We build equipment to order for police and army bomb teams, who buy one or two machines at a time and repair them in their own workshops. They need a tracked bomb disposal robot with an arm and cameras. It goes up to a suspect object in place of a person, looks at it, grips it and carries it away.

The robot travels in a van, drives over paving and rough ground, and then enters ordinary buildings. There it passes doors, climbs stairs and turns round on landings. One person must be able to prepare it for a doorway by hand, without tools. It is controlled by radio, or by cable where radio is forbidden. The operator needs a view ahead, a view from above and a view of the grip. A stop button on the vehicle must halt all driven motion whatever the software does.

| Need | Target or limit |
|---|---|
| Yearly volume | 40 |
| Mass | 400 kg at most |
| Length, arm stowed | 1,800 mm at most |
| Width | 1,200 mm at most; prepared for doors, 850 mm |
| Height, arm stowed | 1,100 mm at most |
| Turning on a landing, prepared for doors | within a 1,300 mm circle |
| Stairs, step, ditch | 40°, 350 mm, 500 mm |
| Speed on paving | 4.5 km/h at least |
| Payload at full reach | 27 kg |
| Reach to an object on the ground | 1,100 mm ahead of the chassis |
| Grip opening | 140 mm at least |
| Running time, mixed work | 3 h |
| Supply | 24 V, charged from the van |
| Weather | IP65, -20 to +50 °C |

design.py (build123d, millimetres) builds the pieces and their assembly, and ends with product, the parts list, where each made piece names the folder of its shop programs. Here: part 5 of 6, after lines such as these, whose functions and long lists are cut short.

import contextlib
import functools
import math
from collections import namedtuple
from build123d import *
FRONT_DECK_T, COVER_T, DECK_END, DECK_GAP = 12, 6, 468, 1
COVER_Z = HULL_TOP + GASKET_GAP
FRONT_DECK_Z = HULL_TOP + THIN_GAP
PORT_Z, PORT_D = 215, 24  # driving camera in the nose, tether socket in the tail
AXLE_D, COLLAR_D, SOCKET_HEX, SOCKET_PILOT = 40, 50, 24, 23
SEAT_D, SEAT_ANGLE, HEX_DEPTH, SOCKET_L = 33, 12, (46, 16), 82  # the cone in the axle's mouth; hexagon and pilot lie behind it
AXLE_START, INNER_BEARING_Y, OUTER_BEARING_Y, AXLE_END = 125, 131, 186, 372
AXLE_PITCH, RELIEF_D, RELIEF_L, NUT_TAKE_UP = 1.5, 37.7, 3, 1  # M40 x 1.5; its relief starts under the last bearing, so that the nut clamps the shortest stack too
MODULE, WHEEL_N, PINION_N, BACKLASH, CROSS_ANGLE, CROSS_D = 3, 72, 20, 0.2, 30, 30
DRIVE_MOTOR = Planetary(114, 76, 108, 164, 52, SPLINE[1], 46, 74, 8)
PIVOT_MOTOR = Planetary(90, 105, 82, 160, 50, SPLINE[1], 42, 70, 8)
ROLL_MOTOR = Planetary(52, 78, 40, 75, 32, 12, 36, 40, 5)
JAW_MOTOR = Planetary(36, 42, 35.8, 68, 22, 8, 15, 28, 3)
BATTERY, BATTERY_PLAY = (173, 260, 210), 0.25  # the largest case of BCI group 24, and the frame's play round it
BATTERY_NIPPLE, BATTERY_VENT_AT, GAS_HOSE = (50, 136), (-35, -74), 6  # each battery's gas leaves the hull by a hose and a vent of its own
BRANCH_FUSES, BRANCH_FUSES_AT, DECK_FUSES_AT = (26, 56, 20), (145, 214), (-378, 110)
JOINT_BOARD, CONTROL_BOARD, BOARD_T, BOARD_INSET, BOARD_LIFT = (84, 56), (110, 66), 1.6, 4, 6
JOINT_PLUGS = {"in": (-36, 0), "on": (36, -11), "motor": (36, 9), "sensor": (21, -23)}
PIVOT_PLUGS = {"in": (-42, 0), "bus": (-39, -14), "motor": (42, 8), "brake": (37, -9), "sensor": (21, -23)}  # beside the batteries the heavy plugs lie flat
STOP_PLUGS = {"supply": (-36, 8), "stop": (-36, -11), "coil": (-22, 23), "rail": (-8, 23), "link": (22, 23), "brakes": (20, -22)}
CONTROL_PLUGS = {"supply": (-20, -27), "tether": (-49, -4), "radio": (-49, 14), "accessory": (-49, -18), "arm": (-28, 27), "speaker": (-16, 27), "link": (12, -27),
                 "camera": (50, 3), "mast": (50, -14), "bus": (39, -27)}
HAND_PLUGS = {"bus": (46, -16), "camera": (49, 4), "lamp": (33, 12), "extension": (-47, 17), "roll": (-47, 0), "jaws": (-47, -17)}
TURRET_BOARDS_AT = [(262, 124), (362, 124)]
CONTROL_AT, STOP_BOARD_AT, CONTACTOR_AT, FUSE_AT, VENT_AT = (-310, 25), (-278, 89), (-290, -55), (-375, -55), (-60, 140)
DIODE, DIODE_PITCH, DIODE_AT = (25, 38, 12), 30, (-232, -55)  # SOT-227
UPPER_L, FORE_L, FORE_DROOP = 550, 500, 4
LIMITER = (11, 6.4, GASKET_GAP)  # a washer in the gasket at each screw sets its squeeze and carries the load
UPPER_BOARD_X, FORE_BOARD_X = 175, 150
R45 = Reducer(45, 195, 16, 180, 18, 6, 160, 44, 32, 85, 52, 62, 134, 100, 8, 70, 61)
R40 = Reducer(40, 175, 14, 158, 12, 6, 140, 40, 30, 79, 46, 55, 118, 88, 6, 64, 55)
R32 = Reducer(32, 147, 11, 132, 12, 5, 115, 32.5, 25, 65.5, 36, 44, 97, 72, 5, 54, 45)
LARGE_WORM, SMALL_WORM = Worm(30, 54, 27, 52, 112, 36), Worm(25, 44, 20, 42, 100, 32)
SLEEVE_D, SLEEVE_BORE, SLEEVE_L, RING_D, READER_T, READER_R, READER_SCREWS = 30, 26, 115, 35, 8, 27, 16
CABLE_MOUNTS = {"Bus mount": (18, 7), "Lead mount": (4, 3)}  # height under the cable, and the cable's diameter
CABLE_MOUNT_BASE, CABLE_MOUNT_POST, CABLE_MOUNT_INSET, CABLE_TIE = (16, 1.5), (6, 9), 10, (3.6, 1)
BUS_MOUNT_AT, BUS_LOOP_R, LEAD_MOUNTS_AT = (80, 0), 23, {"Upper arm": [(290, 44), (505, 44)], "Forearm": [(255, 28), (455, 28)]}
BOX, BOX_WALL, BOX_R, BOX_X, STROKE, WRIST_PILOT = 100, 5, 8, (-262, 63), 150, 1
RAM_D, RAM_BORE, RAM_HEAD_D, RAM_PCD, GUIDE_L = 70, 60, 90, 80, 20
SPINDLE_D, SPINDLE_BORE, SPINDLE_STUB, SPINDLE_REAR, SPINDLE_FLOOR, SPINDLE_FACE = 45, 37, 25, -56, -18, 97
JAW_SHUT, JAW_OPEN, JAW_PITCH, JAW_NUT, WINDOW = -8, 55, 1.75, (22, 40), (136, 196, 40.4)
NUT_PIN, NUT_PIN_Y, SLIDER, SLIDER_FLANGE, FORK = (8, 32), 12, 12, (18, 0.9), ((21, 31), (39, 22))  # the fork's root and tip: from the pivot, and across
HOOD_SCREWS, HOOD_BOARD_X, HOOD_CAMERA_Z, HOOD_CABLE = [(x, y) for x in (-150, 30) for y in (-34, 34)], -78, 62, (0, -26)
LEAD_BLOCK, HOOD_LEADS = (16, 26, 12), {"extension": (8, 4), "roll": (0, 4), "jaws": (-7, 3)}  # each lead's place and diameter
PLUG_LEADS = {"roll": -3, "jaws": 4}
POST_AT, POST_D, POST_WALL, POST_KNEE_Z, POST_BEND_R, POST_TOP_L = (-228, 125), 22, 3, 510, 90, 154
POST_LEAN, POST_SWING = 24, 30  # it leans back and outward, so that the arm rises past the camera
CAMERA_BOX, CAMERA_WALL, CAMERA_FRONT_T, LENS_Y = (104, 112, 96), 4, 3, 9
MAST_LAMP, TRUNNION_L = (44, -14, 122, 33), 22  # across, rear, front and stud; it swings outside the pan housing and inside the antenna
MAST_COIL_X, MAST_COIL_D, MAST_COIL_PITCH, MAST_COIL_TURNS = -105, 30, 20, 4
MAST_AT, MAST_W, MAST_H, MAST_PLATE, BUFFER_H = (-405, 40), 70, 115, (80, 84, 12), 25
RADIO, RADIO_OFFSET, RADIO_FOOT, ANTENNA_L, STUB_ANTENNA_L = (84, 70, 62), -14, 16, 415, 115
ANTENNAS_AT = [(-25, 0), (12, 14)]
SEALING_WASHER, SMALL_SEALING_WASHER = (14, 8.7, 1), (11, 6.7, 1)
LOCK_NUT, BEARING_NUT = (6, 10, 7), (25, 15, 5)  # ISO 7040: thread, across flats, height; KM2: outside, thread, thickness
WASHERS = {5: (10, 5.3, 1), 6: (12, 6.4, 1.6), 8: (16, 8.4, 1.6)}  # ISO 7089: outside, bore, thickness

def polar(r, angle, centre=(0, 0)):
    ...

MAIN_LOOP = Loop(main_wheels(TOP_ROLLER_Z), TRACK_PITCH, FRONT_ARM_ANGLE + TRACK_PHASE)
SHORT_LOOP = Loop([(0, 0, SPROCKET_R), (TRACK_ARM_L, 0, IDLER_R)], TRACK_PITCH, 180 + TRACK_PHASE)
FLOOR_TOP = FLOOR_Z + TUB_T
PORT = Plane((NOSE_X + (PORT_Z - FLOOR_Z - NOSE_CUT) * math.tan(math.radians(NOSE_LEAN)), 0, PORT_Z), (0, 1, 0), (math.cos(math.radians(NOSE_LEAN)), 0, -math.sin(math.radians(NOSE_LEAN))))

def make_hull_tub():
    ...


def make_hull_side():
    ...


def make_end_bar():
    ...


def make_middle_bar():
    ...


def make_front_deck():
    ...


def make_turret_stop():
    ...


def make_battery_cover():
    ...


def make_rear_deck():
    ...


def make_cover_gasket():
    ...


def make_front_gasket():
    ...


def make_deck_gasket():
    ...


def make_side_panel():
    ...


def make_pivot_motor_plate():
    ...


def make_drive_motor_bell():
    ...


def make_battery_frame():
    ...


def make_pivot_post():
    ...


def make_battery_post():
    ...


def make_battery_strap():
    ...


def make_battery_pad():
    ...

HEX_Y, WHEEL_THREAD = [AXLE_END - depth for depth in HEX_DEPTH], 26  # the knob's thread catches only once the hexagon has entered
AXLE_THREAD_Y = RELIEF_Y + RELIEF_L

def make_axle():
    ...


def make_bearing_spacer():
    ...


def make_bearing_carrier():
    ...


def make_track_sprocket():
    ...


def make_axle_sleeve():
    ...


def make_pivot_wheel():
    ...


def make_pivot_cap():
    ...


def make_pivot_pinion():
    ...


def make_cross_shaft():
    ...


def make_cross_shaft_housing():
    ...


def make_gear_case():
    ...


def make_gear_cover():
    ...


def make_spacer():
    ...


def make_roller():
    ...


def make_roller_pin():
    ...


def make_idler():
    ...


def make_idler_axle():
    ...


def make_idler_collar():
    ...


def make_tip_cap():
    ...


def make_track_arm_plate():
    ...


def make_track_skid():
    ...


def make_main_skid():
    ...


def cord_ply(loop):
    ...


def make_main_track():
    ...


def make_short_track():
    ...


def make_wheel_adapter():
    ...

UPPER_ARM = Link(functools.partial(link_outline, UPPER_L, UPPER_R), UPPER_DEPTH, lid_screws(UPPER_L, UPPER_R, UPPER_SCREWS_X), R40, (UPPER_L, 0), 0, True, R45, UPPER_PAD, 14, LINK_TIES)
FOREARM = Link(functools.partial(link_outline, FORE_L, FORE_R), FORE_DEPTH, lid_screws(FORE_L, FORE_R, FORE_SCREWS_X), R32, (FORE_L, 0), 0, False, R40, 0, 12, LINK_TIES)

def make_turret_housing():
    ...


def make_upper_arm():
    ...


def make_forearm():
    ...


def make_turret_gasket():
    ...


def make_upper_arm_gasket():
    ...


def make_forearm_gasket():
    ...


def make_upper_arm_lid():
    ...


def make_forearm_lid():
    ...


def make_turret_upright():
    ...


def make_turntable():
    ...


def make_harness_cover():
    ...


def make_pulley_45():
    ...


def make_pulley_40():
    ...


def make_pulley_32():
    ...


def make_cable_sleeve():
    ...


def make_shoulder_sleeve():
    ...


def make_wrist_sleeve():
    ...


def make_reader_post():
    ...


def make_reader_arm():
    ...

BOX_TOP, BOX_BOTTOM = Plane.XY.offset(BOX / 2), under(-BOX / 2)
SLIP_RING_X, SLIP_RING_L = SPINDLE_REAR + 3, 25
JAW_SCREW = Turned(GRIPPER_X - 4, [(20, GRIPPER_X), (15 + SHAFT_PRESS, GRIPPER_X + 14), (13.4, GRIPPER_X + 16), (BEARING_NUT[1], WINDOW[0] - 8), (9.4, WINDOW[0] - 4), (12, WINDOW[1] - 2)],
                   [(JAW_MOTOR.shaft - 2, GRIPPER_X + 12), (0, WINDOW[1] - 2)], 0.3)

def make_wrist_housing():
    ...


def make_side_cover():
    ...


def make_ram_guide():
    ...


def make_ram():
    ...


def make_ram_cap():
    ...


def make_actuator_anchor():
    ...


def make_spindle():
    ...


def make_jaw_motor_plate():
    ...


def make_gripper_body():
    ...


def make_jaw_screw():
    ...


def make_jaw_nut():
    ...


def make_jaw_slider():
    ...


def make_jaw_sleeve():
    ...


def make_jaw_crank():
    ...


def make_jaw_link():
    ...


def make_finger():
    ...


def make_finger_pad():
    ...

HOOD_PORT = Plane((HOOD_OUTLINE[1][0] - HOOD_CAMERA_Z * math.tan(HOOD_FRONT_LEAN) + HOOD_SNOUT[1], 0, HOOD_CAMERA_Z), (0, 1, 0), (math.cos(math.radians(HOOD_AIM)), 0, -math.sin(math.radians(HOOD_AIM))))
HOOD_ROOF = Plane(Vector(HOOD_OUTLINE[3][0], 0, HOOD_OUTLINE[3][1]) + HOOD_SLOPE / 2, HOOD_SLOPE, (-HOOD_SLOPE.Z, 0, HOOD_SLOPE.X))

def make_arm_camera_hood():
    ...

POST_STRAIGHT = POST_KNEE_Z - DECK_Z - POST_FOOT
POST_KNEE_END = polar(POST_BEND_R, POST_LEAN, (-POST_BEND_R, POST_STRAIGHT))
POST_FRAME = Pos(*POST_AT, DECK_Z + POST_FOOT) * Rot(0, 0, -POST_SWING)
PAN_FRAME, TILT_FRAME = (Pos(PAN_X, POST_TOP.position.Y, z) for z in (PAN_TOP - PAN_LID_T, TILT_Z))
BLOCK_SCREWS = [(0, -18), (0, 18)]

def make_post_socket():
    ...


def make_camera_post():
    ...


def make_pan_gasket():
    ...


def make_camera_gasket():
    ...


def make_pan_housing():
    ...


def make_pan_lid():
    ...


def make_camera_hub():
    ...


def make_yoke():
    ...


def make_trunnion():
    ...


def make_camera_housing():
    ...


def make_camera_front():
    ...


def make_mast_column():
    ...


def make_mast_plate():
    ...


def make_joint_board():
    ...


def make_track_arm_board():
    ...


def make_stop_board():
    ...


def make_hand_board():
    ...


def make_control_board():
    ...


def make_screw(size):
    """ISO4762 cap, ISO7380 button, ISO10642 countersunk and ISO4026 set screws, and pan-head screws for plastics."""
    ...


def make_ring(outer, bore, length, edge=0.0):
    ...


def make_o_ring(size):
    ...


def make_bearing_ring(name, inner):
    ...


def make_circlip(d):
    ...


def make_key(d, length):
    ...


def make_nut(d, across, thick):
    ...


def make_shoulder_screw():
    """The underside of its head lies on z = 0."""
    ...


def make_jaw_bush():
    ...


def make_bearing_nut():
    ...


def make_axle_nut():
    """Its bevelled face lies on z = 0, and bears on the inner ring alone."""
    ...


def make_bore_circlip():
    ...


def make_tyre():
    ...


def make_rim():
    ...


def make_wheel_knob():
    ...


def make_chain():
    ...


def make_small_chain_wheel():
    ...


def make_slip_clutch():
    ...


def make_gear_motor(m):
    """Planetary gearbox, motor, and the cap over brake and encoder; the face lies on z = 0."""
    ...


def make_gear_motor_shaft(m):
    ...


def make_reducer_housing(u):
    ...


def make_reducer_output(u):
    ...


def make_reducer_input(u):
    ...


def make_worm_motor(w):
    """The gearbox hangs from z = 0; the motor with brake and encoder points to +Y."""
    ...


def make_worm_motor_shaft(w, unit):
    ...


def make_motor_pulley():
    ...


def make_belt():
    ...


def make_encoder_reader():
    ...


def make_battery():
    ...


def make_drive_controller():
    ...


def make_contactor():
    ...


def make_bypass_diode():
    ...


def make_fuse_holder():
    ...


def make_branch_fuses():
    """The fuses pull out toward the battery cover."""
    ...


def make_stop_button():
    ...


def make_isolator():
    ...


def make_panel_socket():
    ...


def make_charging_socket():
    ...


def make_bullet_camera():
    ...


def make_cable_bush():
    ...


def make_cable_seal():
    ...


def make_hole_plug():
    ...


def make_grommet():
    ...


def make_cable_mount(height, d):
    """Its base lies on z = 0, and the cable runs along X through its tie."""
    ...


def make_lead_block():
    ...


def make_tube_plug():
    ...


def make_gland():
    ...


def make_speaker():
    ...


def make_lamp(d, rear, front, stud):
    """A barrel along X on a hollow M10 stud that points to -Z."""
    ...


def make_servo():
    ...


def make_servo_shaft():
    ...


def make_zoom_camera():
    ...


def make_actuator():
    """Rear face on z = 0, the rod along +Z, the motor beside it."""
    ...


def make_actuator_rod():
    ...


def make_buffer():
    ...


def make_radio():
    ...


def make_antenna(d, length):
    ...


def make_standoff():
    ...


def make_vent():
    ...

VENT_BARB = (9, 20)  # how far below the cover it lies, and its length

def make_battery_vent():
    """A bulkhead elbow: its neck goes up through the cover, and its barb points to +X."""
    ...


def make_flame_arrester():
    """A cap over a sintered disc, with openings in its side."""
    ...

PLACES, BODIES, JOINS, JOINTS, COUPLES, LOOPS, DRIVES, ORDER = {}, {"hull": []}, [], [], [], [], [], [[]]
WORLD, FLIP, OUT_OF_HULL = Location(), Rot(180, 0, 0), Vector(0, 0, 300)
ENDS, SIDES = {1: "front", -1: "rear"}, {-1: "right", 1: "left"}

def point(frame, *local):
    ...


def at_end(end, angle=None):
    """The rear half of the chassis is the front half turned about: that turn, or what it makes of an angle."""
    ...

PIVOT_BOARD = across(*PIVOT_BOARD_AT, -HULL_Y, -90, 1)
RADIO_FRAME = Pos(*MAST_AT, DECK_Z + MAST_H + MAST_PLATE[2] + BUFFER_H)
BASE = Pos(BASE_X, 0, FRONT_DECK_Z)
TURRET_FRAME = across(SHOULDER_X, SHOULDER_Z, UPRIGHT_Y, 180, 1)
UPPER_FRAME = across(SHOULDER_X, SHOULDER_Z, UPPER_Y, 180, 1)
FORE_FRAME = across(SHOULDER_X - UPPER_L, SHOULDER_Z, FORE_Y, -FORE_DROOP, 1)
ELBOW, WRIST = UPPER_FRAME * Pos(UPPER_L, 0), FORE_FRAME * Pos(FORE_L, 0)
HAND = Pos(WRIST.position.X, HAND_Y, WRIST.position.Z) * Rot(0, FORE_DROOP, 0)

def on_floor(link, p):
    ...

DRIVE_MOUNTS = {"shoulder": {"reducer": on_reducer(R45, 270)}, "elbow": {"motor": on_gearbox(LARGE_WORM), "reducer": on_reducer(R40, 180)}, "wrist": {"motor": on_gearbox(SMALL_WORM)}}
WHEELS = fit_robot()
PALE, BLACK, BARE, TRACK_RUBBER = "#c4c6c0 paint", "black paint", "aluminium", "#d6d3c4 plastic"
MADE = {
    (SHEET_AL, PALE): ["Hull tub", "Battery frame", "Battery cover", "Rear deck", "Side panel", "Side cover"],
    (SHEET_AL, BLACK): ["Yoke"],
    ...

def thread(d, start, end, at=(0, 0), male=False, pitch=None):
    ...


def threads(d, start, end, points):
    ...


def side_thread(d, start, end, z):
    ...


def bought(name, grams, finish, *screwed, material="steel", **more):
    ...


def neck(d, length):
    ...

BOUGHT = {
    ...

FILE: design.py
    "Battery": bought("AGM lead-acid battery 12 V 65 Ah, BCI group 24, with carrying strap and a central gas outlet for a 6 mm hose", 23000, "dark grey plastic", material="plastic"),
    "Drive controller": bought("DC motor controller 24 V 160 A, CAN, with brake output and encoder input", 450, "black paint", material="aluminium"),
    "Contactor": bought("sealed DC contactor 250 A, coil 24 V 2 W", 430, "black plastic", material="plastic"),
    "Bypass diode": bought("Schottky diode module 100 V 2 x 120 A, SOT-227, insulated base", 30, "black plastic", material="plastic"),
    "Fuse holder": bought("bolt-down fuse 200 A 32 V in its holder", 110, "black plastic", material="plastic"),
    "Branch fuses": bought("two blade fuses 30 A 32 V in their holder", 35, "black plastic", material="plastic"),
    "Deck fuses": bought("blade fuses 15 A and 30 A, 32 V, in their holder", 35, "black plastic", material="plastic"),
    "Stop button": bought("emergency stop button 22 mm, head 40, one breaking contact, 24 V 3 A, IP67", 70, "red plastic", neck(22, 20), material="plastic"),
    "Isolator": bought("battery isolator switch 24 V 250 A, 22 mm neck, IP67", 160, "black plastic", neck(22, 20), material="plastic"),
    "Panel socket": bought("circular panel socket M24, keyed, IP67, with its cap", 80, "nickel", neck(PORT_D, 20), material="aluminium"),
    "Charging socket": bought("circular power socket M24, two poles, 24 V 35 A, with a keying of its own, IP67, with its cap", 90, "nickel", neck(PORT_D, 20), material="aluminium"),
    "Bullet camera": bought("colour panel camera M24, 12 V 2 W, IP67", 70, "black paint", neck(PORT_D, 20), material="aluminium"),
    "Zoom camera": bought("colour zoom camera block, 12 V 4 W, serial control", 230, "black paint", *threads(3, 0, -6, BLOCK_SCREWS), material="aluminium"),
    "Window": bought("toughened glass disc 44 x 2", 8, "clear", material="glass"),
    "Arm lamp": bought("LED spot lamp 24 V 6 W, 45 mm, hollow M10 stud", 190, PALE, neck(10, 10), material="aluminium"),
    "Mast lamp": bought("LED spot lamp 24 V 6 W, 44 mm, hollow M10 stud, IP67", 220, BLACK, neck(10, MAST_LAMP[3]), material="aluminium"),
    "Speaker": bought("weatherproof speaker with microphone and amplifier, 12 V 5 W, M10 stud", 260, "#dcdddb plastic", neck(10, 16), material="plastic"),
    "Cable gland": bought("cable gland M12 x 1.5, brass, for 6 mm cable", 14, "nickel", neck(12, COVER_T), material="brass"),
    "Cable bush": bought("push-in sealing cable bush for an 18 mm hole and a 7 mm cable", 3, "black rubber", material="rubber EPDM"),
    "Cable seal": bought("slit rubber cable seal for a 26 mm bore and a 7 mm cable", 7, "black rubber", material="rubber EPDM"),
    "Hole plug": bought("rubber blanking plug for an 11 mm hole", 1, "black rubber", material="rubber EPDM"),
    "Grommet": bought("rubber grommet for an 8 mm hole, 8 x 5, 3 mm panel", 0.3, "black rubber", material="rubber EPDM"),
    **{piece: bought(f"cable tie mount for bonding, base {CABLE_MOUNT_BASE[0]}, {height} high, with its tie", round(0.5 + height / 15, 1), "black plastic", material="plastic") for piece, (height, _) in CABLE_MOUNTS.items()},
    "Lead block": bought("slit rubber cable entry block 26 x 12, for three leads", 6, "black rubber", material="rubber EPDM"),
    "Tube plug": bought("ribbed rubber end plug for tube 100 x 100 x 5, pierced for two leads", 75, "black rubber", material="rubber EPDM"),
    "Vent": bought("pressure vent M12 x 1.5, IP67", 8, "grey plastic", neck(12, COVER_T), material="plastic"),
    "Battery vent": bought("bulkhead elbow M12 x 1.5 for a 6 mm hose, with its seal, PP", 6, "grey plastic", neck(12, COVER_T + 6), material="plastic"),
    "Flame arrester": bought("vent cap M12 x 1.5 with a sintered flame arrester, for battery gas", 5, "black plastic", thread(12, 0, 8, pitch=1.5), material="plastic"),
    "Radio buffer": bought("rubber buffer 40 x 25, two M8 studs", 75, "black rubber", thread(8, 0, -MAST_PLATE[2], male=True), thread(8, BUFFER_H, BUFFER_H + 12, male=True), material="rubber"),
    "Radio": bought("video and data radio 12 V 12 W, IP67", 650, "#b9bcbd paint", thread(8, 0, 14), *threads(8, RADIO_FOOT + RADIO[2], RADIO_FOOT + RADIO[2] - 12, ANTENNAS_AT), material="aluminium"),
    "Antenna": bought("omnidirectional antenna 415 mm, M8 stud", 110, "black plastic", thread(8, 0, -10, male=True), material="plastic"),
    "Stub antenna": bought("omnidirectional antenna 115 mm, M8 stud", 35, "black plastic", thread(8, 0, -10, male=True), material="plastic"),
}
PIECES = {piece: {"folder": piece.lower().replace(" ", "_"), "material": material, "finish": finish} for (material, finish), pieces in MADE.items() for piece in pieces} | BOUGHT
PIECES["Jaw screw"]["threads"] = [thread(BEARING_NUT[1], *(row[1] for row in JAW_SCREW.outside[2:4]), male=True, pitch=1), thread(12, *(row[1] for row in JAW_SCREW.outside[4:]), male=True)]
PIECES["Axle"]["threads"] = [thread(AXLE_D, AXLE_THREAD_Y, AXLE_END, male=True, pitch=AXLE_PITCH), thread(12, AXLE_END - SOCKET_L, AXLE_END - SOCKET_L - WHEEL_THREAD)]
PIECES["Jaw nut"]["threads"] = [side_thread(12, -JAW_NUT[0] / 2, JAW_NUT[0] / 2, 0)]


CABLES = []


def cable(d, *legs, colour="black"):
    """Each leg is a body, a frame, and points in that frame."""
    points = [(body, (frame * Pos(*p)).position) for body, frame, *local in legs for p in local]
    heading = lambda k: sum(((points[j + 1][1] - points[j][1]).normalized() for j in (k - 1, k) if 0 <= j < len(points) - 1), Vector()).normalized()
    CABLES.append({"d": d, "finish": f"{colour} rubber", "through": [[body, [round(v, 1) for v in p], [round(v, 3) for v in heading(k)]] for k, (body, p) in enumerate(points)]})


def in_hull(d, *points, end=1, colour="black"):
    cable(d, ("hull", at_end(end), *points), colour=colour)


def abreast(points, offset):
    """The way of a lead that runs so far to the left of these points, as seen from above."""
    ways = [Vector(*(b - a for a, b in zip(points[max(k - 1, 0)][:2], points[min(k + 1, len(points) - 1)]))).normalized() for k in range(len(points))]
    return [(x - offset * way.Y, y + offset * way.X, z) for (x, y, z), way in zip(points, ways)]


def behind(frame, depth):
    """The last two points of a lead that ends on the back of a panel part."""
    return [point(frame, 0, 0, -depth - more) for more in (12, 0)]


def plug(centre, at, z):
    """A plug of a board that hangs face down."""
    return centre[0] + at[0], centre[1] - at[1], z


def wire_power():
    pivot = {name: point(PIVOT_BOARD, *at, BOARD_LIFT + BOARD_T) for name, at in PIVOT_PLUGS.items()}
    in_hull(9, (97.5, -100, 289), (50, -100, 296), (-50, -100, 296), (-97.5, -100, 289))  # battery to battery
    in_hull(9, (-108, 108, 288), (-135, 136, 285), (-170, 140, 274), (-215, 126, 270), (-262, 62, 250), (-340, -18, 234), (-372, -36, 252), (-375, -37, 275.5), colour="red")  # plus to fuse
    in_hull(9, (-375, -73, 275.5), (-378, -73, 255), (-398, -40, 242), (-372, 10, 240), (-352, 80, 234), (-338, 119, 248), (-335, 125, 272.5), colour="red")  # fuse to isolator
    in_hull(9, (-329, 119, 272.5), (-322, 106, 250), (-300, 50, 238), (-284, 4, 220), (-287, -34, 224), (-290, -42, 247.5), colour="red")  # isolator to contactor
    in_hull(9, (-290, -68, 247.5), (-284, -67, 224), (-256, -42, 208), (-240, 40, 230), (-225, 112, 257), (-185, 140, 260), (-145, 146, 257), (-126, 147, 246), (-114, 147, 230), colour="red")  # contactor to left controller
    for way in (1, -1):  # bypass diode, from the drive rail to the contactor's battery side
        y, stud = DIODE_AT[1] + way * DIODE[0] / 4, CONTACTOR_AT[1] + way * 13
        in_hull(6, (DIODE_AT[0] - DIODE[0] / 4, y, COVER_Z - DIODE[2]), (-241, y + way * 2, 274), (-253, stud, 254), (-270, stud, 250), (CONTACTOR_AT[0] + 4, stud, 252), colour="red")
    in_hull(9, (-45, 147, 237), (-42, 146, 272), (-30, 118, 295), (-12, 90, 295), (10, 60, 297), (35, -20, 297), (35, -80, 304), (37, -120, 304), (42, -146, 272), (45, -147, 237), colour="red")  # on to the right controller; over the battery strap it wears a braided sleeve, which isn't drawn
    in_hull(9, (97.5, 100, 289), (45, 104, 300), (0, 102, 305), (-35, 104, 305), (-62, 135, 290), (-66, 146, 262), (-66, 147, 237))  # minus to left controller
    in_hull(9, (103, 92, 289), (88, 30, 287), (72, -40, 294), (68, -80, 304), (66, -100, 306), (66, -122, 301), (66, -146, 272), (66, -147, 237))  # minus to right controller
    for end in ENDS:
        for d, step in ((8, -9), (4, 0), (8, 9)):  # controller to drive motor: two cores, and a lead for brake and encoder
            over = abreast([(228, -104, 204), (275, -70, 216), (322, -45, 227), (362, -14, 216), (381, 4, 196)], step)
            in_hull(d, (114, -144, 180 + step), (150, -143, 181 + step), (186, -133, 192 + step), *over, (384, 6 + step, 180), end=end)
        in_hull(7, (114, -147, 214), (132, -147, 214), end=end, colour="red")  # controller's terminals to the branch fuses
        in_hull(7, (136, -152, 196), (136, -153, 178), (135, -155, 156), (123, -155, 129), (98, -155, 122), (0, -155, 124), (-70, -155.5, 118), (-108, -153, 150), (-112, -150, 205), (-108, -149, 258), (-85, -148, 278), (-62, -148, 258), pivot["in"], end=end)  # fuse to the track arms' board
        in_hull(3, (22, -151, 201), (0, -152, 203), (-20, -150, 212), (-38, -142, 223), pivot["bus"], end=end)  # CAN and brake rail, from the controller to that board
        in_hull(6, pivot["motor"], (-67, -147, 130), (-46, -147.5, 113), (0, -153.5, 112), (100, -146, 112), (150, -143, 146), (182, -126, 172), (208, -80, 190), (225, -52, 198), (229.6, -45, 182.2), end=end)  # that board to its motor
        in_hull(3, (190, -156, 261), (150, -156, 268), (20, -156, 266), (-16, -150, 244), (-23, -143, 196), (-30, -142, 176), pivot["sensor"], end=end)  # angle sensor to that board
        x, y = BATTERY[0] / 2 + BATTERY_NIPPLE[0], BATTERY_NIPPLE[1]
        barb = [(VENT_BARB[1] + more - BATTERY_VENT_AT[0], -BATTERY_VENT_AT[1], COVER_Z - VENT_BARB[0]) for more in (0, 30)]
        in_hull(GAS_HOSE, *barb, (116, 80, 302), (133, 104, 301), (x, 124, 298), (x, y - 1, 287), (x, y, FLOOR_TOP + BATTERY[2] - 2), end=end)  # the hose that leads a battery's gas out


CONTROL, STOP = ({name: plug(centre, at, COVER_Z - BOARD_LIFT - BOARD_T) for name, at in plugs.items()} for centre, plugs in ((CONTROL_AT, CONTROL_PLUGS), (STOP_BOARD_AT, STOP_PLUGS)))
TURRET_BOARD, SHOULDER_BOARD, ELBOW_BOARD, WRIST_BOARD = ({name: plug(centre, at, z - BOARD_LIFT - BOARD_T) for name, at in JOINT_PLUGS.items()}
                                                          for centre, z in (*((p, FRONT_DECK_Z) for p in TURRET_BOARDS_AT), ((UPPER_BOARD_X, 0), 0), ((FORE_BOARD_X, 0), 0)))


def wire_rear_deck():
    x, y, z = *DECK_FUSES_AT, COVER_Z - 12
    inboard, outboard = x + BRANCH_FUSES[0] / 2, x - BRANCH_FUSES[0] / 2
    in_hull(4, (-343, 117, 284), (-353, 116, 295), (inboard, y + 9, z), colour="red")  # isolator to the 15 A fuse
    in_hull(4, (inboard, y - 2, z), (-346, 97, 291), (-332, 66, 287), CONTROL["supply"], colour="red")  # that fuse to the control board
    in_hull(4, (inboard, y - 9, z - 5), (-350, 90, 282), (-326, 83, 277), (-315, 81, 287), STOP["supply"], colour="red")  # and to the stop board
    in_hull(6, (-372, -120, 293.5), (-380, -114, 272), (-404, -85, 262), (-408, 0, 266), (-414, 60, 284), (-409, y - 12, 297), (outboard, y - 9, z), colour="red")  # charging socket to the 30 A fuse
    in_hull(6, (x, y - BRANCH_FUSES[1] / 2 + 10, z - 3), (x - 2, 52, 284), (-386, 10, 272), (-381, -22, 276), (-377, -33.5, 283), colour="red")  # that fuse to the main fuse's battery side
    in_hull(6, (-364, -120, 293.5), (-352, -114, 268), (-300, -104, 260), (-242, -94, 262), (-217, -50, 266), (-217, 40, 270), (-205, 105, 280), (-170, 128, 286), (-130, 142, 296), (-100, 142, 296), (-78, 148, 276), (-75, 151, 237))  # its minus to the left controller
    in_hull(3, STOP["stop"], (-321, 100, 282), (-358, 98, 266), (-394, 106, 257), (-409, 121, 256), (-412, 125, 270.5))  # stop board to stop button
    in_hull(3, STOP["coil"], (-301, 56, 278), (-299, 0, 274), (-293, -29, 280))  # stop board to the contactor's coil
    in_hull(3, STOP["rail"], (-288, 58, 274), (-316, 0, 254), (-322, -50, 250), (-308, -67, 250), (-294, -68, 252), colour="red")  # precharge and rail sensing, to the contactor's load side
    in_hull(3, STOP["link"], (-261, 63, 286), (-278, 59.5, 281), (-294, 54, 287), CONTROL["link"])  # stop board to control board, with the feed of pan and tilt
    in_hull(4, STOP["brakes"], (-255, 122, 284), (-238, 146, 279), (-205, 154, 273), (-165, 156, 276), (-118, 154, 270), (-102, 146, 256), (-101, 143, 237), colour="red")  # brake rail to the left controller
    in_hull(4, CONTROL["bus"], (-267, 60, 276), (-255, 86, 268), (-236, 122, 271), (-205, 146, 281), (-165, 152, 284), (-105, 150, 272), (-92, 147, 237))  # minus and CAN to left controller
    in_hull(4, (-84, 144, 237), (-82, 143, 270), (-78, 125, 292), (-74, 100, 303), (-66, 60, 302), (-45, 0, 295), (0, -24, 294), (50, -50, 291), (88, -125, 292), (90, -147, 268), (90, -147, 237))  # CAN and brake rail on to the right controller, with such a sleeve too
    in_hull(4, CONTROL["accessory"], (-372, 36, 288), (-400, 10, 286), (-418, -60, 274), (-411, -110, 272), (-408, -120, 293.5))  # accessory socket
    in_hull(4, CONTROL["tether"], (-364, 26, 280), (-385, 20, 250), (-396, 5, 231), *behind(at_end(-1) * PORT.location, 24))  # tether socket
    in_hull(6, CONTROL["radio"], (-385, 6, 294), (-412, -22, 284), (-420, -30, 302), (-420, -30, 314), (-420, -30, 338), (-421, -30, 350), (-436, -28, 388), (-468, 8, 440), (-480, 38, 485), (-480, 40, 508.6))  # radio
    in_hull(6, CONTROL["speaker"], (-330, -20, 280), (-335, -105, 276), (-335, -136, 286), (-335, -140, 304), (-335, -140, 316), (-335, -140, 338), (-335, -139, 350), (-338, -120, 378), (-325, -75, 376), (-292, -70, 360), (-283, -109, 358.5))  # speaker
    over_batteries = [(-215, 36, 284), (-190, 40, 284), (-168, 40, 286), (-130, 40, 292), (-60, 40, 292), (0, 40, 304), (60, 40, 304), (130, 40, 295), (168, 40, 286), (192, 42, 283)]
    in_hull(4, CONTROL["camera"], (-245, 28, 286), *over_batteries, (222, 62, 266), (262, 100, 236), (322, 104, 219), (378, 78, 212), (386, 30, 216), (389, 8, 225), *behind(PORT.location, 34))  # driving camera
    in_hull(3, CONTROL["arm"], (-330, 4, 286), (-270, 12, 280), *abreast(over_batteries, -5), (208, 70, 283), (216, 112, 286), TURRET_BOARD["in"])  # from the arm's first board
    for (x, y), r in zip(ANTENNAS_AT, (9, 6.5)):  # coaxial leads to the antennas' feet
        top, side = RADIO_FOOT + RADIO[2], RADIO[1] / 2
        cable(3, ("hull", RADIO_FRAME, (x, y + r, top + 12), (x, side, top + 12), (x, side + 14, top - 2), (x, side, top - 16)))

def wire_mast():
    post = [(0, 0, z) for z in (-22, -8, POST_STRAIGHT)] + [(POST_KNEE_END[0], 0, POST_KNEE_END[1]), *((x, 0, z) for x, z in (polar(POST_TOP_L * share, 90 + POST_LEAN, POST_KNEE_END) for share in (0.5, 0.9, 1)))]
    cable(7, ("hull", WORLD, CONTROL["mast"], (-248, 48, 284), (-231, 72, 277), (-228, 104, 275), (-228, 121, 285)), ("hull", POST_FRAME, *post), ("hull", PAN_FRAME, (0, 0, -32)))  # to the pan servo, where it branches
    # Camera, tilt servo and lamp: a coiled lead, which pulls out to 550 where pan and tilt together need 330
    coil = [(*polar(MAST_COIL_D / 2, 180 + 90 * k, (MAST_COIL_X, 0)), MAST_COIL_PITCH * k / 4 - 10) for k in range(4 * MAST_COIL_TURNS + 1)]
    cable(5, ("hull", PAN_FRAME, (-15, 0, -28), (-42, 0, -30), (-60, 0, -30), (-72, 0, -30), (-88, 7, -27), (-105, 15, -18), *coil[:len(coil) // 2]), ("yoke", PAN_FRAME, *coil[len(coil) // 2:]),
          ("camera", TILT_FRAME, (-109, -13, -9), (-94, -9, 19), (-74, -1, 32), (-62, 0, 34), (-52, 0, 34), (-40, 0, 34), (-20, 8, 27)))
    cable(4, ("camera", TILT_FRAME, (-2, 6, 27), (-3, -6, 36), (-5, -22, 33), (-6, -29, 18)))  # tilt servo
    cable(3, ("camera", TILT_FRAME, (-20, 20, 27), (-14, 31, 34), (-4, 36, 24), (0, 36.3, 9), (0, 39, 2.6), (0, CAMERA_BOX[1] / 2 + TRUNNION_L - MAST_LAMP[3], 0)))  # lamp, into its hollow stud


HAND_BOARD = {name: (HOOD_BOARD_X + x, y, BOX / 2 + BOARD_LIFT + BOARD_T) for name, (x, y) in HAND_PLUGS.items()}


def tied(holder, *places):
    """The straight lengths of a cable through the ties of these mounts."""
    height, d = CABLE_MOUNTS[holder]
    return [point(place, x, 0, height + d / 2) for place in places for x in (-12, 0, 12)]


def bus_in(link, board):
    """From a link's hollow joint through its mount to its board, with a loop that lets the lid lift."""
    x, r, run = board["in"][0], BUS_LOOP_R, tied("Bus mount", on_floor(link, BUS_MOUNT_AT))
    loop = [(*polar(r, 90 - 45 * k, (x + r, -r)), run[0][2] + k) for k in range(7)]
    rise = [(x, *polar(r, angle, (-r, loop[-1][2] + r))) for angle in (-45, 0)]
    return [*run, *loop, *rise, board["in"]]


def lead_out(piece, link, board):
    """From a link's board to the mounts of its read head's lead, with such a loop too."""
    x, places = board["sensor"][0], [on_floor(link, p) for p in LEAD_MOUNTS_AT[piece]]
    _, y, z = (run := tied("Lead mount", *places))[0]
    return [board["sensor"], (x - 8, 25, -27), (x - 36, y, -40), (x - 47, y, -58), (x - 30, y, z + 2), (x, y, z), *run]


def wire_arm():
    turret, shoulder, elbow, wrist = TURRET_BOARD, SHOULDER_BOARD, ELBOW_BOARD, WRIST_BOARD
    in_hull(7, (150, -147, 232), (162, -145, 252), (187, -137, 270), (222, -110, 272), (228, -70, 236), (234, 20, 228), (240, 80, 262), (232, 112, 284), turret["in"])  # right branch fuses, CAN and brake rail, to the arm's boards
    in_hull(7, turret["on"], (303, 133, 288), (321, 126, 288), shoulder["in"])
    in_hull(6, turret["motor"], (290, 107, 274), (268, 85, 254), (250, 45, 243), (243, -50, 240), (238, -110, 262), (246, -131, 282), (265.7, -132.9, 283))  # turret motor
    in_hull(3, (335, 16, 235), (360, 36, 240), (356, 80, 262), (312, 135, 268), (287, 147, 282), turret["sensor"])  # turret encoder
    loop = [(350, 84, 246), (292, 62, 232), (264, 32, 222), (272, 6, 219), (291, 0, 221), (300, 0, 240)]  # round the drive motor's back and up into the turret's hollow shaft
    for d, x, start, beyond in ((6, 7, [shoulder["motor"], (388, 100, 270)], [(-36, -116, -40), (-40, -112, -72), (-52, -100, -90), (-72, -70, -94), (-84, -25, -88), (-108, 5, -70), (-128, 20, -51)]),  # shoulder motor
                                (3, -7, [shoulder["sensor"], (378, 134, 274)], [(-5, -118, -40), (40, -85, -70), (58, -10, -80), (30, 26, -81), (13, 27, -81)])):  # shoulder encoder
        cable(d, ("hull", WORLD, *start, *abreast(loop, x)), ("turret", BASE, (*polar(x, 45), -30), (x, 0, 26), (x, -6, 46), (x, -26, 55), (x, -70, 50), (x, -115, 46)), ("turret", TURRET_FRAME, *beyond))
    cable(7, ("hull", WORLD, shoulder["on"], (392, 118, 268), *loop), ("turret", BASE, (0, 0, -30), (0, 0, 26), (0, -5, 46), (0, -26, 55), (0, -70, 55), (0, -115, 55)),
          ("turret", TURRET_FRAME, (-22, -116, -35), (-8, -105, -68), *tied("Bus mount", *DRIVE_MOUNTS["shoulder"].values()), (0, -42, -82.5), (0, -18, -91), (0, 0, -80)),
          ("upper arm", UPPER_FRAME, (0, 0, -85), (7, 0, -68), (25, 0, -60.5), *bus_in(UPPER_ARM, elbow)))  # power, brake rail, CAN and video, to the upper arm's board
    cable(6, ("upper arm", UPPER_FRAME, elbow["motor"], (217, -15, -24), (235, -26, -28), (257, -27, -27)))  # elbow motor
    cable(3, ("upper arm", UPPER_FRAME, *lead_out("Upper arm", UPPER_ARM, elbow), (560, 42, -76), (577, 13, -75)))  # elbow encoder
    cable(7, ("upper arm", UPPER_FRAME, elbow["on"], (219, 15, -32), (255, 8, -62), (320, -30, -74), *tied("Bus mount", *(Pos(UPPER_L, 0) * p for p in DRIVE_MOUNTS["elbow"].values())), (531, 0, -86), (548, 0, -76), (551, 0, -52)),
          ("forearm", FORE_FRAME, (0, 0, -70), (7, 0, -53), (25, 0, -47), *bus_in(FOREARM, wrist)))  # on to the forearm's board
    cable(5, ("forearm", FORE_FRAME, wrist["motor"], (191, -13, -20), (207, -19, -23), (224, -20, -22)))  # wrist motor
    cable(3, ("forearm", FORE_FRAME, *lead_out("Forearm", FOREARM, wrist), (510, 36, -68), (527, 13, -63.5)))  # wrist encoder
    cable(7, ("forearm", FORE_FRAME, wrist["on"], (194, 12, -32), (230, 4, -58), (280, -20, -65), *tied("Bus mount", Pos(FORE_L, 0) * DRIVE_MOUNTS["wrist"]["motor"]), (390, -24, -73), (440, -6, -74), (478, 0, -73.5), (494, 0, -70), (500, 0, -56), (500, 0, -42)),
          ("hand", WRIST, (0, 0, -32), (0, 0, -16)), ("hand", HAND, (0, -60, 0), (0, -47, 3), (0, -39.5, 13), (0, -31, 25), (0, -26.3, 35), (0, -26, 42), (0, -26, 54), (-10, -22, 76), (-28, -18, 74), HAND_BOARD["bus"]))  # on to the hand's board


def wire_hand():
    cable(3, ("hand", HAND, HAND_BOARD["camera"], (-26, 4, 90), (-10, 1, 122), *behind(BOX_TOP.location * HOOD_PORT.location, 34)))  # camera
    cable(3, ("hand", HAND, HAND_BOARD["lamp"], (-42, 8, 100), (-12, 1, 136), *behind(BOX_TOP.location * HOOD_ROOF.location, 10)))  # lamp
    out = {name: (d, [HAND_BOARD[name], (-140, y, 65), (-158, y, 57), (-168, y, 56), (-186, y, 56), (-194, y, 56)]) for name, (y, d) in HOOD_LEADS.items()}
    cable(out["extension"][0], ("hand", HAND, *out["extension"][1], (-210, 20, 57), (-214, 52, 58), (-205, 68, 0), (-178, 68, -58), (-158, 53.2, -72)))  # extension actuator
    # Roll motor and slip ring: between the plug and the ram these leads are coiled and give the stroke; they are drawn straight
    for name, bow, beyond in (("roll", 0, [(-240, -1, 0), (-223, 0, 0)]), ("jaws", 7, [(-246, 16, 0), (-228, 27, 0), (-190, 27.5, 0), (-150, 28, 0), (-72, 27.8, 0), (SLIP_RING_X, 27.5, 0)])):
        y, first = PLUG_LEADS[name], HOOD_LEADS[name][0]
        cable(out[name][0], ("hand", HAND, *out[name][1], (-255, first, 60), (-290 - bow, first, 48), (-298 - bow, y, 18), (-280, y, 1), (-268, y, 0), (-260, y, 0)), ("ram", HAND, *beyond))
    cable(3, ("gripper", HAND, (SLIP_RING_X + SLIP_RING_L, -15.5, 0), (SPINDLE_FLOOR, -15.5, 0), (SPINDLE_FACE - JAW_MOTOR.gear - JAW_MOTOR.can, -14, 0)))  # slip ring to jaw motor


for wire in (wire_power, wire_rear_deck, wire_mast, wire_arm, wire_hand):
    wire()

if __name__ == "__main__":
    assembly = Compound(children=[
        PLACES["Hull tub"][0] * make_hull_tub(),  # Hull tub-1
        PLACES["Battery frame"][0] * make_battery_frame(),  # Battery frame-1
        *[at * part for part in [make_hull_side()] for at in PLACES["Hull side"]],  # Hull side
        *[at * part for part in [make_end_bar()] for at in PLACES["End bar"]],  # End bar
        *[at * part for part in [make_middle_bar()] for at in PLACES["Middle bar"]],  # Middle bar
        *[at * part for part in [make_joint_board()] for at in PLACES["Joint board"]],  # Joint board
        *[at * part for part in [make_track_arm_board()] for at in PLACES["Track arm board"]],  # Track arm board
        *[at * part for part in [make_drive_motor_bell()] for at in PLACES["Drive motor bell"]],  # Drive motor bell
        *[at * part for part in [make_pivot_motor_plate()] for at in PLACES["Pivot motor plate"]],  # Pivot motor plate
        *[at * part for part in [make_pivot_post()] for at in PLACES["Pivot post"]],  # Pivot post
        *[at * part for part in [make_cross_shaft()] for at in PLACES["Cross shaft"]],  # Cross shaft
        *[at * part for part in [make_cross_shaft_housing()] for at in PLACES["Cross shaft housing"]],  # Cross shaft housing
        *[at * part for part in [make_gear_case()] for at in PLACES["Gear case"]],  # Gear case
        *[at * part for part in [make_gear_cover()] for at in PLACES["Gear cover"]],  # Gear cover
        *[at * part for part in [make_bearing_carrier()] for at in PLACES["Bearing carrier"]],  # Bearing carrier
        *[at * part for part in [make_axle()] for at in PLACES["Axle"]],  # Axle
        *[at * part for part in [make_track_sprocket()] for at in PLACES["Track sprocket"]],  # Track sprocket
        *[at * part for part in [make_roller_pin()] for at in PLACES["Roller pin"]],  # Roller pin
        *[at * part for part in [make_roller()] for at in PLACES["Roller"]],  # Roller
        *[at * part for part in [make_main_skid()] for at in PLACES["Main skid"]],  # Main skid
        *[at * part for part in [make_main_track()] for at in PLACES["Main track"]],  # Main track
        *[at * part for part in [make_side_panel()] for at in PLACES["Side panel"]],  # Side panel
        *[at * part for part in [make_pivot_pinion()] for at in PLACES["Pivot pinion"]],  # Pivot pinion
        *[at * part for part in [make_track_arm_plate()] for at in PLACES["Track arm plate"]],  # Track arm plate
        *[at * part for part in [make_pivot_wheel()] for at in PLACES["Pivot wheel"]],  # Pivot wheel
        *[at * part for part in [make_spacer()] for at in PLACES["Spacer"]],  # Spacer
        *[at * part for part in [make_idler_axle()] for at in PLACES["Idler axle"]],  # Idler axle
        *[at * part for part in [make_tip_cap()] for at in PLACES["Tip cap"]],  # Tip cap
        *[at * part for part in [make_idler()] for at in PLACES["Idler"]],  # Idler
        *[at * part for part in [make_idler_collar()] for at in PLACES["Idler collar"]],  # Idler collar
        *[at * part for part in [make_axle_sleeve()] for at in PLACES["Axle sleeve"]],  # Axle sleeve
        *[at * part for part in [make_bearing_spacer()] for at in PLACES["Bearing spacer"]],  # Bearing spacer
        *[at * part for part in [make_short_track()] for at in PLACES["Short track"]],  # Short track
        *[at * part for part in [make_track_skid()] for at in PLACES["Track skid"]],  # Track skid
        *[at * part for part in [make_pivot_cap()] for at in PLACES["Pivot cap"]],  # Pivot cap
        *[at * part for part in [make_battery_post()] for at in PLACES["Battery post"]],  # Battery post
        PLACES["Battery strap"][0] * make_battery_strap(),  # Battery strap-1
        *[at * part for part in [make_battery_pad()] for at in PLACES["Battery pad"]],  # Battery pad
        PLACES["Cover gasket"][0] * make_cover_gasket(),  # Cover gasket-1
        PLACES["Battery cover"][0] * make_battery_cover(),  # Battery cover-1
        PLACES["Front deck"][0] * make_front_deck(),  # Front deck-1
        PLACES["Front gasket"][0] * make_front_gasket(),  # Front gasket-1
        PLACES["Turret stop"][0] * make_turret_stop(),  # Turret stop-1
        *[at * part for part in [make_pulley_40()] for at in PLACES["Pulley 40"]],  # Pulley 40
        PLACES["Reader arm"][0] * make_reader_arm(),  # Reader arm-1
        PLACES["Reader post"][0] * make_reader_post(),  # Reader post-1
        PLACES["Deck gasket"][0] * make_deck_gasket(),  # Deck gasket-1
        PLACES["Rear deck"][0] * make_rear_deck(),  # Rear deck-1
        PLACES["Mast column"][0] * make_mast_column(),  # Mast column-1
        PLACES["Mast plate"][0] * make_mast_plate(),  # Mast plate-1
        PLACES["Control board"][0] * make_control_board(),  # Control board-1
        PLACES["Stop board"][0] * make_stop_board(),  # Stop board-1
        PLACES["Turret upright"][0] * make_turret_upright(),  # Turret upright-1
        PLACES["Pulley 45"][0] * make_pulley_45(),  # Pulley 45-1
        PLACES["Turret housing"][0] * make_turret_housing(),  # Turret housing-1
        PLACES["Turret gasket"][0] * make_turret_gasket(),  # Turret gasket-1
        PLACES["Turntable"][0] * make_turntable(),  # Turntable-1
        *[at * part for part in [make_cable_sleeve()] for at in PLACES["Cable sleeve"]],  # Cable sleeve
        PLACES["Shoulder sleeve"][0] * make_shoulder_sleeve(),  # Shoulder sleeve-1
        PLACES["Harness cover"][0] * make_harness_cover(),  # Harness cover-1
        PLACES["Upper arm"][0] * make_upper_arm(),  # Upper arm-1
        PLACES["Upper arm gasket"][0] * make_upper_arm_gasket(),  # Upper arm gasket-1
        PLACES["Upper arm lid"][0] * make_upper_arm_lid(),  # Upper arm lid-1
        PLACES["Forearm"][0] * make_forearm(),  # Forearm-1
        PLACES["Forearm gasket"][0] * make_forearm_gasket(),  # Forearm gasket-1
        PLACES["Forearm lid"][0] * make_forearm_lid(),  # Forearm lid-1
        PLACES["Pulley 32"][0] * make_pulley_32(),  # Pulley 32-1
        PLACES["Wrist housing"][0] * make_wrist_housing(),  # Wrist housing-1
        PLACES["Wrist sleeve"][0] * make_wrist_sleeve(),  # Wrist sleeve-1
        PLACES["Actuator anchor"][0] * make_actuator_anchor(),  # Actuator anchor-1
        PLACES["Side cover"][0] * make_side_cover(),  # Side cover-1
        PLACES["Hand board"][0] * make_hand_board(),  # Hand board-1
        PLACES["Arm camera hood"][0] * make_arm_camera_hood(),  # Arm camera hood-1
        PLACES["Ram"][0] * make_ram(),  # Ram-1
        PLACES["Spindle"][0] * make_spindle(),  # Spindle-1
        PLACES["Ram cap"][0] * make_ram_cap(),  # Ram cap-1
        *[at * part for part in [make_ram_guide()] for at in PLACES["Ram guide"]],  # Ram guide
        PLACES["Jaw motor plate"][0] * make_jaw_motor_plate(),  # Jaw motor plate-1
        PLACES["Gripper body"][0] * make_gripper_body(),  # Gripper body-1
        PLACES["Jaw nut"][0] * make_jaw_nut(),  # Jaw nut-1
        PLACES["Jaw screw"][0] * make_jaw_screw(),  # Jaw screw-1
        *[at * part for part in [make_jaw_crank()] for at in PLACES["Jaw crank"]],  # Jaw crank
        *[at * part for part in [make_jaw_link()] for at in PLACES["Jaw link"]],  # Jaw link
        *[at * part for part in [make_jaw_sleeve()] for at in PLACES["Jaw sleeve"]],  # Jaw sleeve
        *[at * part for part in [make_jaw_slider()] for at in PLACES["Jaw slider"]],  # Jaw slider
        *[at * part for part in [make_finger()] for at in PLACES["Finger"]],  # Finger
        *[at * part for part in [make_finger_pad()] for at in PLACES["Finger pad"]],  # Finger pad
        PLACES["Post socket"][0] * make_post_socket(),  # Post socket-1
        PLACES["Camera post"][0] * make_camera_post(),  # Camera post-1
        PLACES["Pan housing"][0] * make_pan_housing(),  # Pan housing-1
        PLACES["Pan gasket"][0] * make_pan_gasket(),  # Pan gasket-1
        PLACES["Pan lid"][0] * make_pan_lid(),  # Pan lid-1
        *[at * part for part in [make_camera_hub()] for at in PLACES["Camera hub"]],  # Camera hub
        PLACES["Yoke"][0] * make_yoke(),  # Yoke-1
        PLACES["Camera housing"][0] * make_camera_housing(),  # Camera housing-1
        PLACES["Trunnion"][0] * make_trunnion(),  # Trunnion-1
        PLACES["Camera gasket"][0] * make_camera_gasket(),  # Camera gasket-1
        PLACES["Camera front"][0] * make_camera_front(),  # Camera front-1
        *[at * part for part in [make_wheel_adapter()] for at in PLACES["Wheel adapter"]],  # Wheel adapter
        *[at * part for part in [make_bullet_camera()] for at in PLACES["Bullet camera"]],  # Bullet camera
        *[at * part for part in [make_nut(24, 30, 4)] for at in PLACES["Panel nut M24"]],  # Panel nut M24
        *[at * part for part in [make_panel_socket()] for at in PLACES["Panel socket"]],  # Panel socket
        *[at * part for part in [make_drive_controller()] for at in PLACES["Drive controller"]],  # Drive controller
        *[at * part for part in [make_standoff()] for at in PLACES["Standoff"]],  # Standoff
        *[at * part for part in [make_branch_fuses()] for at in PLACES["Branch fuses"]],  # Branch fuses
        *[at * part for part in [make_gear_motor(DRIVE_MOTOR)] for at in PLACES["Drive motor"]],  # Drive motor
        *[at * part for part in [make_gear_motor_shaft(DRIVE_MOTOR)] for at in PLACES["Drive motor shaft"]],  # Drive motor shaft
        *[at * part for part in [make_small_chain_wheel()] for at in PLACES["Small chain wheel"]],  # Small chain wheel
        *[at * part for part in [make_gear_motor(PIVOT_MOTOR)] for at in PLACES["Pivot motor"]],  # Pivot motor
        *[at * part for part in [make_gear_motor_shaft(PIVOT_MOTOR)] for at in PLACES["Pivot motor shaft"]],  # Pivot motor shaft
        *[at * part for part in [make_encoder_reader()] for at in PLACES["Encoder reader"]],  # Encoder reader
        *[at * part for part in [make_encoder_reader()] for at in PLACES["Multi-turn reader"]],  # Multi-turn reader
        *[at * part for part in [make_slip_clutch()] for at in PLACES["Slip clutch"]],  # Slip clutch
        *[at * part for part in [make_key(CROSS_D, 32)] for at in PLACES["Key 8x32"]],  # Key 8x32
        *[at * part for part in [make_key(CROSS_D, 50)] for at in PLACES["Key 8x50"]],  # Key 8x50
        *[at * part for part in [make_ring(RING_D, SLEEVE_D + 0.04, 7)] for at in PLACES["Encoder ring"]],  # Encoder ring
        *[at * part for part in [make_ring(37, CROSS_D + 0.04, 24, 0.5)] for at in PLACES["Needle bearing"]],  # Needle bearing
        *[at * part for part in [make_nut(*LOCK_NUT)] for at in PLACES["Lock nut M6"]],  # Lock nut M6
        *[at * part for part in [make_chain()] for at in PLACES["Chain"]],  # Chain
        *[at * part for part in [make_bearing_ring("NUP208", False)] for at in PLACES["Bearing NUP208 outer ring"]],  # Bearing NUP208 outer ring
        *[at * part for part in [make_bearing_ring("NUP208", True)] for at in PLACES["Bearing NUP208 inner ring"]],  # Bearing NUP208 inner ring
        *[at * part for part in [make_ring(80, COLLAR_D, 8, 0.5)] for at in PLACES["Shaft seal"]],  # Shaft seal
        *[at * part for part in [make_circlip(40)] for at in PLACES["Circlip 40"]],  # Circlip 40
        *[at * part for part in [make_key(AXLE_D, 36)] for at in PLACES["Key 12x36"]],  # Key 12x36
        *[at * part for part in [make_bearing_ring("6008", False)] for at in PLACES["Bearing 6008 outer ring"]],  # Bearing 6008 outer ring
        *[at * part for part in [make_bearing_ring("6008", True)] for at in PLACES["Bearing 6008 inner ring"]],  # Bearing 6008 inner ring
        *[at * part for part in [make_bearing_ring("6208", False)] for at in PLACES["Bearing 6208 outer ring"]],  # Bearing 6208 outer ring
        *[at * part for part in [make_bearing_ring("6208", True)] for at in PLACES["Bearing 6208 inner ring"]],  # Bearing 6208 inner ring
        *[at * part for part in [make_bore_circlip()] for at in PLACES["Bore circlip"]],  # Bore circlip
        *[at * part for part in [make_axle_nut()] for at in PLACES["Axle nut"]],  # Axle nut
        *[at * part for part in [make_bearing_ring("6204", False)] for at in PLACES["Bearing 6204 outer ring"]],  # Bearing 6204 outer ring
        *[at * part for part in [make_bearing_ring("6204", True)] for at in PLACES["Bearing 6204 inner ring"]],  # Bearing 6204 inner ring
        *[at * part for part in [make_battery()] for at in PLACES["Battery"]],  # Battery
        PLACES["Vent"][0] * make_vent(),  # Vent-1
        *[at * part for part in [make_battery_vent()] for at in PLACES["Battery vent"]],  # Battery vent
        *[at * part for part in [make_flame_arrester()] for at in PLACES["Flame arrester"]],  # Flame arrester
        *[at * part for part in [make_reducer_housing(R40)] for at in PLACES["Reducer 40 housing"]],  # Reducer 40 housing
        *[at * part for part in [make_reducer_output(R40)] for at in PLACES["Reducer 40 output"]],  # Reducer 40 output
        *[at * part for part in [make_reducer_input(R40)] for at in PLACES["Reducer 40 input"]],  # Reducer 40 input
        PLACES["Turret motor"][0] * make_worm_motor(LARGE_WORM),  # Turret motor-1
        PLACES["Turret motor shaft"][0] * make_worm_motor_shaft(LARGE_WORM, R40),  # Turret motor shaft-1
        *[at * part for part in [make_motor_pulley()] for at in PLACES["Motor pulley"]],  # Motor pulley
        *[at * part for part in [make_ring(*WASHERS[5])] for at in PLACES["Washer M5"]],  # Washer M5
        *[at * part for part in [make_belt()] for at in PLACES["Joint belt"]],  # Joint belt
        *[at * part for part in [make_ring(*WASHERS[8])] for at in PLACES["Washer M8"]],  # Washer M8
        *[at * part for part in [make_ring(*LIMITER)] for at in PLACES["Limiter washer"]],  # Limiter washer
        PLACES["Contactor"][0] * make_contactor(),  # Contactor-1
        PLACES["Bypass diode"][0] * make_bypass_diode(),  # Bypass diode-1
        PLACES["Fuse holder"][0] * make_fuse_holder(),  # Fuse holder-1
        PLACES["Deck fuses"][0] * make_branch_fuses(),  # Deck fuses-1
        PLACES["Charging socket"][0] * make_charging_socket(),  # Charging socket-1
        PLACES["Stop button"][0] * make_stop_button(),  # Stop button-1
        *[at * part for part in [make_nut(22, 27, 4)] for at in PLACES["Panel nut M22"]],  # Panel nut M22
        PLACES["Isolator"][0] * make_isolator(),  # Isolator-1
        PLACES["Speaker"][0] * make_speaker(),  # Speaker-1
        *[at * part for part in [make_nut(10, 16, 5)] for at in PLACES["Thin nut M10"]],  # Thin nut M10
        *[at * part for part in [make_cable_bush()] for at in PLACES["Cable bush"]],  # Cable bush
        *[at * part for part in [make_gland()] for at in PLACES["Cable gland"]],  # Cable gland
        PLACES["Radio buffer"][0] * make_buffer(),  # Radio buffer-1
        PLACES["Radio"][0] * make_radio(),  # Radio-1
        PLACES["Antenna"][0] * make_antenna(14, ANTENNA_L),  # Antenna-1
        PLACES["Stub antenna"][0] * make_antenna(9, STUB_ANTENNA_L),  # Stub antenna-1
        PLACES["Reducer 45 housing"][0] * make_reducer_housing(R45),  # Reducer 45 housing-1
        PLACES["Reducer 45 output"][0] * make_reducer_output(R45),  # Reducer 45 output-1
        PLACES["Reducer 45 input"][0] * make_reducer_input(R45),  # Reducer 45 input-1
        PLACES["Shoulder motor"][0] * make_worm_motor(LARGE_WORM),  # Shoulder motor-1
        PLACES["Shoulder motor shaft"][0] * make_worm_motor_shaft(LARGE_WORM, R45),  # Shoulder motor shaft-1
        *[at * part for part in [make_ring(*WASHERS[6])] for at in PLACES["Washer M6"]],  # Washer M6
        PLACES["Elbow motor"][0] * make_worm_motor(LARGE_WORM),  # Elbow motor-1
        PLACES["Elbow motor shaft"][0] * make_worm_motor_shaft(LARGE_WORM, R40),  # Elbow motor shaft-1
        PLACES["Reducer 32 housing"][0] * make_reducer_housing(R32),  # Reducer 32 housing-1
        PLACES["Reducer 32 output"][0] * make_reducer_output(R32),  # Reducer 32 output-1
        PLACES["Reducer 32 input"][0] * make_reducer_input(R32),  # Reducer 32 input-1
        PLACES["Wrist motor"][0] * make_worm_motor(SMALL_WORM),  # Wrist motor-1
        PLACES["Wrist motor shaft"][0] * make_worm_motor_shaft(SMALL_WORM, R32),  # Wrist motor shaft-1
        PLACES["Actuator"][0] * make_actuator(),  # Actuator-1
        PLACES["Actuator rod"][0] * make_actuator_rod(),  # Actuator rod-1
        PLACES["Lead block"][0] * make_lead_block(),  # Lead block-1
        PLACES["Arm lamp"][0] * make_lamp(45, -50, 60, 10),  # Arm lamp-1
        PLACES["Roll motor"][0] * make_gear_motor(ROLL_MOTOR),  # Roll motor-1
        PLACES["Roll motor shaft"][0] * make_gear_motor_shaft(ROLL_MOTOR),  # Roll motor shaft-1
        PLACES["Slip ring"][0] * make_ring(RAM_BORE - 0.1, 34.4, SLIP_RING_L, 0.5),  # Slip ring-1

        PLACES["Slip ring rotor"][0] * make_ring(34, SPINDLE_STUB + 0.05, SLIP_RING_L, 0.5),  # Slip ring rotor-1
        PLACES["Bearing RB4510 outer ring"][0] * make_bearing_ring("RB4510", False),  # Bearing RB4510 outer ring-1
        PLACES["Bearing RB4510 inner ring"][0] * make_bearing_ring("RB4510", True),  # Bearing RB4510 inner ring-1
        PLACES["Circlip 45"][0] * make_circlip(45),  # Circlip 45-1
        PLACES["Tube plug"][0] * make_tube_plug(),  # Tube plug-1
        PLACES["Cable seal"][0] * make_cable_seal(),  # Cable seal-1
        *[at * part for part in [make_hole_plug()] for at in PLACES["Hole plug"]],  # Hole plug
        PLACES["Jaw motor"][0] * make_gear_motor(JAW_MOTOR),  # Jaw motor-1
        PLACES["Jaw motor shaft"][0] * make_gear_motor_shaft(JAW_MOTOR),  # Jaw motor shaft-1
        PLACES["Bearing 3202 outer ring"][0] * make_bearing_ring("3202", False),  # Bearing 3202 outer ring-1
        PLACES["Bearing 3202 inner ring"][0] * make_bearing_ring("3202", True),  # Bearing 3202 inner ring-1
        PLACES["Bearing nut"][0] * make_bearing_nut(),  # Bearing nut-1
        *[at * part for part in [make_jaw_bush()] for at in PLACES["Jaw bush"]],  # Jaw bush
        *[at * part for part in [make_ring(NUT_PIN[0], 0, NUT_PIN[1], 0.8)] for at in PLACES["Nut pin"]],  # Nut pin
        *[at * part for part in [make_shoulder_screw()] for at in PLACES["Shoulder screw"]],  # Shoulder screw
        *[at * part for part in [make_grommet()] for at in PLACES["Grommet"]],  # Grommet
        *[at * part for part in [make_cable_mount(*CABLE_MOUNTS["Bus mount"])] for at in PLACES["Bus mount"]],  # Bus mount
        *[at * part for part in [make_cable_mount(*CABLE_MOUNTS["Lead mount"])] for at in PLACES["Lead mount"]],  # Lead mount
        *[at * part for part in [make_servo()] for at in PLACES["Servo"]],  # Servo
        *[at * part for part in [make_servo_shaft()] for at in PLACES["Servo shaft"]],  # Servo shaft
        *[at * part for part in [make_bearing_ring("6804", False)] for at in PLACES["Bearing 6804 outer ring"]],  # Bearing 6804 outer ring
        *[at * part for part in [make_bearing_ring("6804", True)] for at in PLACES["Bearing 6804 inner ring"]],  # Bearing 6804 inner ring
        PLACES["Mast lamp"][0] * make_lamp(*MAST_LAMP),  # Mast lamp-1
        PLACES["Zoom camera"][0] * make_zoom_camera(),  # Zoom camera-1
        PLACES["Window"][0] * make_ring(44, 0, 2),  # Window-1
        *[at * part for part in [cord_ply(MAIN_LOOP)] for at in PLACES["Main track cord"]],  # Main track cord
        *[at * part for part in [cord_ply(SHORT_LOOP)] for at in PLACES["Short track cord"]],  # Short track cord
        *[at * part for part in [make_o_ring("90x3")] for at in PLACES["O-ring 90x3"]],  # O-ring 90x3
        *[at * part for part in [make_o_ring("42x2")] for at in PLACES["O-ring 42x2"]],  # O-ring 42x2
        *[at * part for part in [make_o_ring("120x2")] for at in PLACES["O-ring 120x2"]],  # O-ring 120x2
        PLACES["O-ring 21x2"][0] * make_o_ring("21x2"),  # O-ring 21x2-1
        *[at * part for part in [make_ring(*SEALING_WASHER)] for at in PLACES["Sealing washer"]],  # Sealing washer
        *[at * part for part in [make_ring(*SMALL_SEALING_WASHER)] for at in PLACES["Small sealing washer"]],  # Small sealing washer
        *[at * part for part in [make_rim()] for at in PLACES["Rim"]],  # Rim
        *[at * part for part in [make_tyre()] for at in PLACES["Tyre"]],  # Tyre
        *[at * part for part in [make_wheel_knob()] for at in PLACES["Wheel knob"]],  # Wheel knob
        *[at * part for part in [make_screw("ISO7380 M3x6")] for at in PLACES["Button screw M3x6"]],  # Button screw M3x6
        *[at * part for part in [make_screw("ISO7380 M3x8")] for at in PLACES["Button screw M3x8"]],  # Button screw M3x8
        *[at * part for part in [make_screw("ISO7380 M3x10")] for at in PLACES["Button screw M3x10"]],  # Button screw M3x10
        *[at * part for part in [make_screw("ISO7380 M4x8")] for at in PLACES["Button screw M4x8"]],  # Button screw M4x8
        *[at * part for part in [make_screw("ISO7380 M4x10")] for at in PLACES["Button screw M4x10"]],  # Button screw M4x10
        *[at * part for part in [make_screw("ISO7380 M5x10")] for at in PLACES["Button screw M5x10"]],  # Button screw M5x10
        *[at * part for part in [make_screw("ISO7380 M5x16")] for at in PLACES["Button screw M5x16"]],  # Button screw M5x16
        *[at * part for part in [make_screw("ISO7380 M5x20")] for at in PLACES["Button screw M5x20"]],  # Button screw M5x20
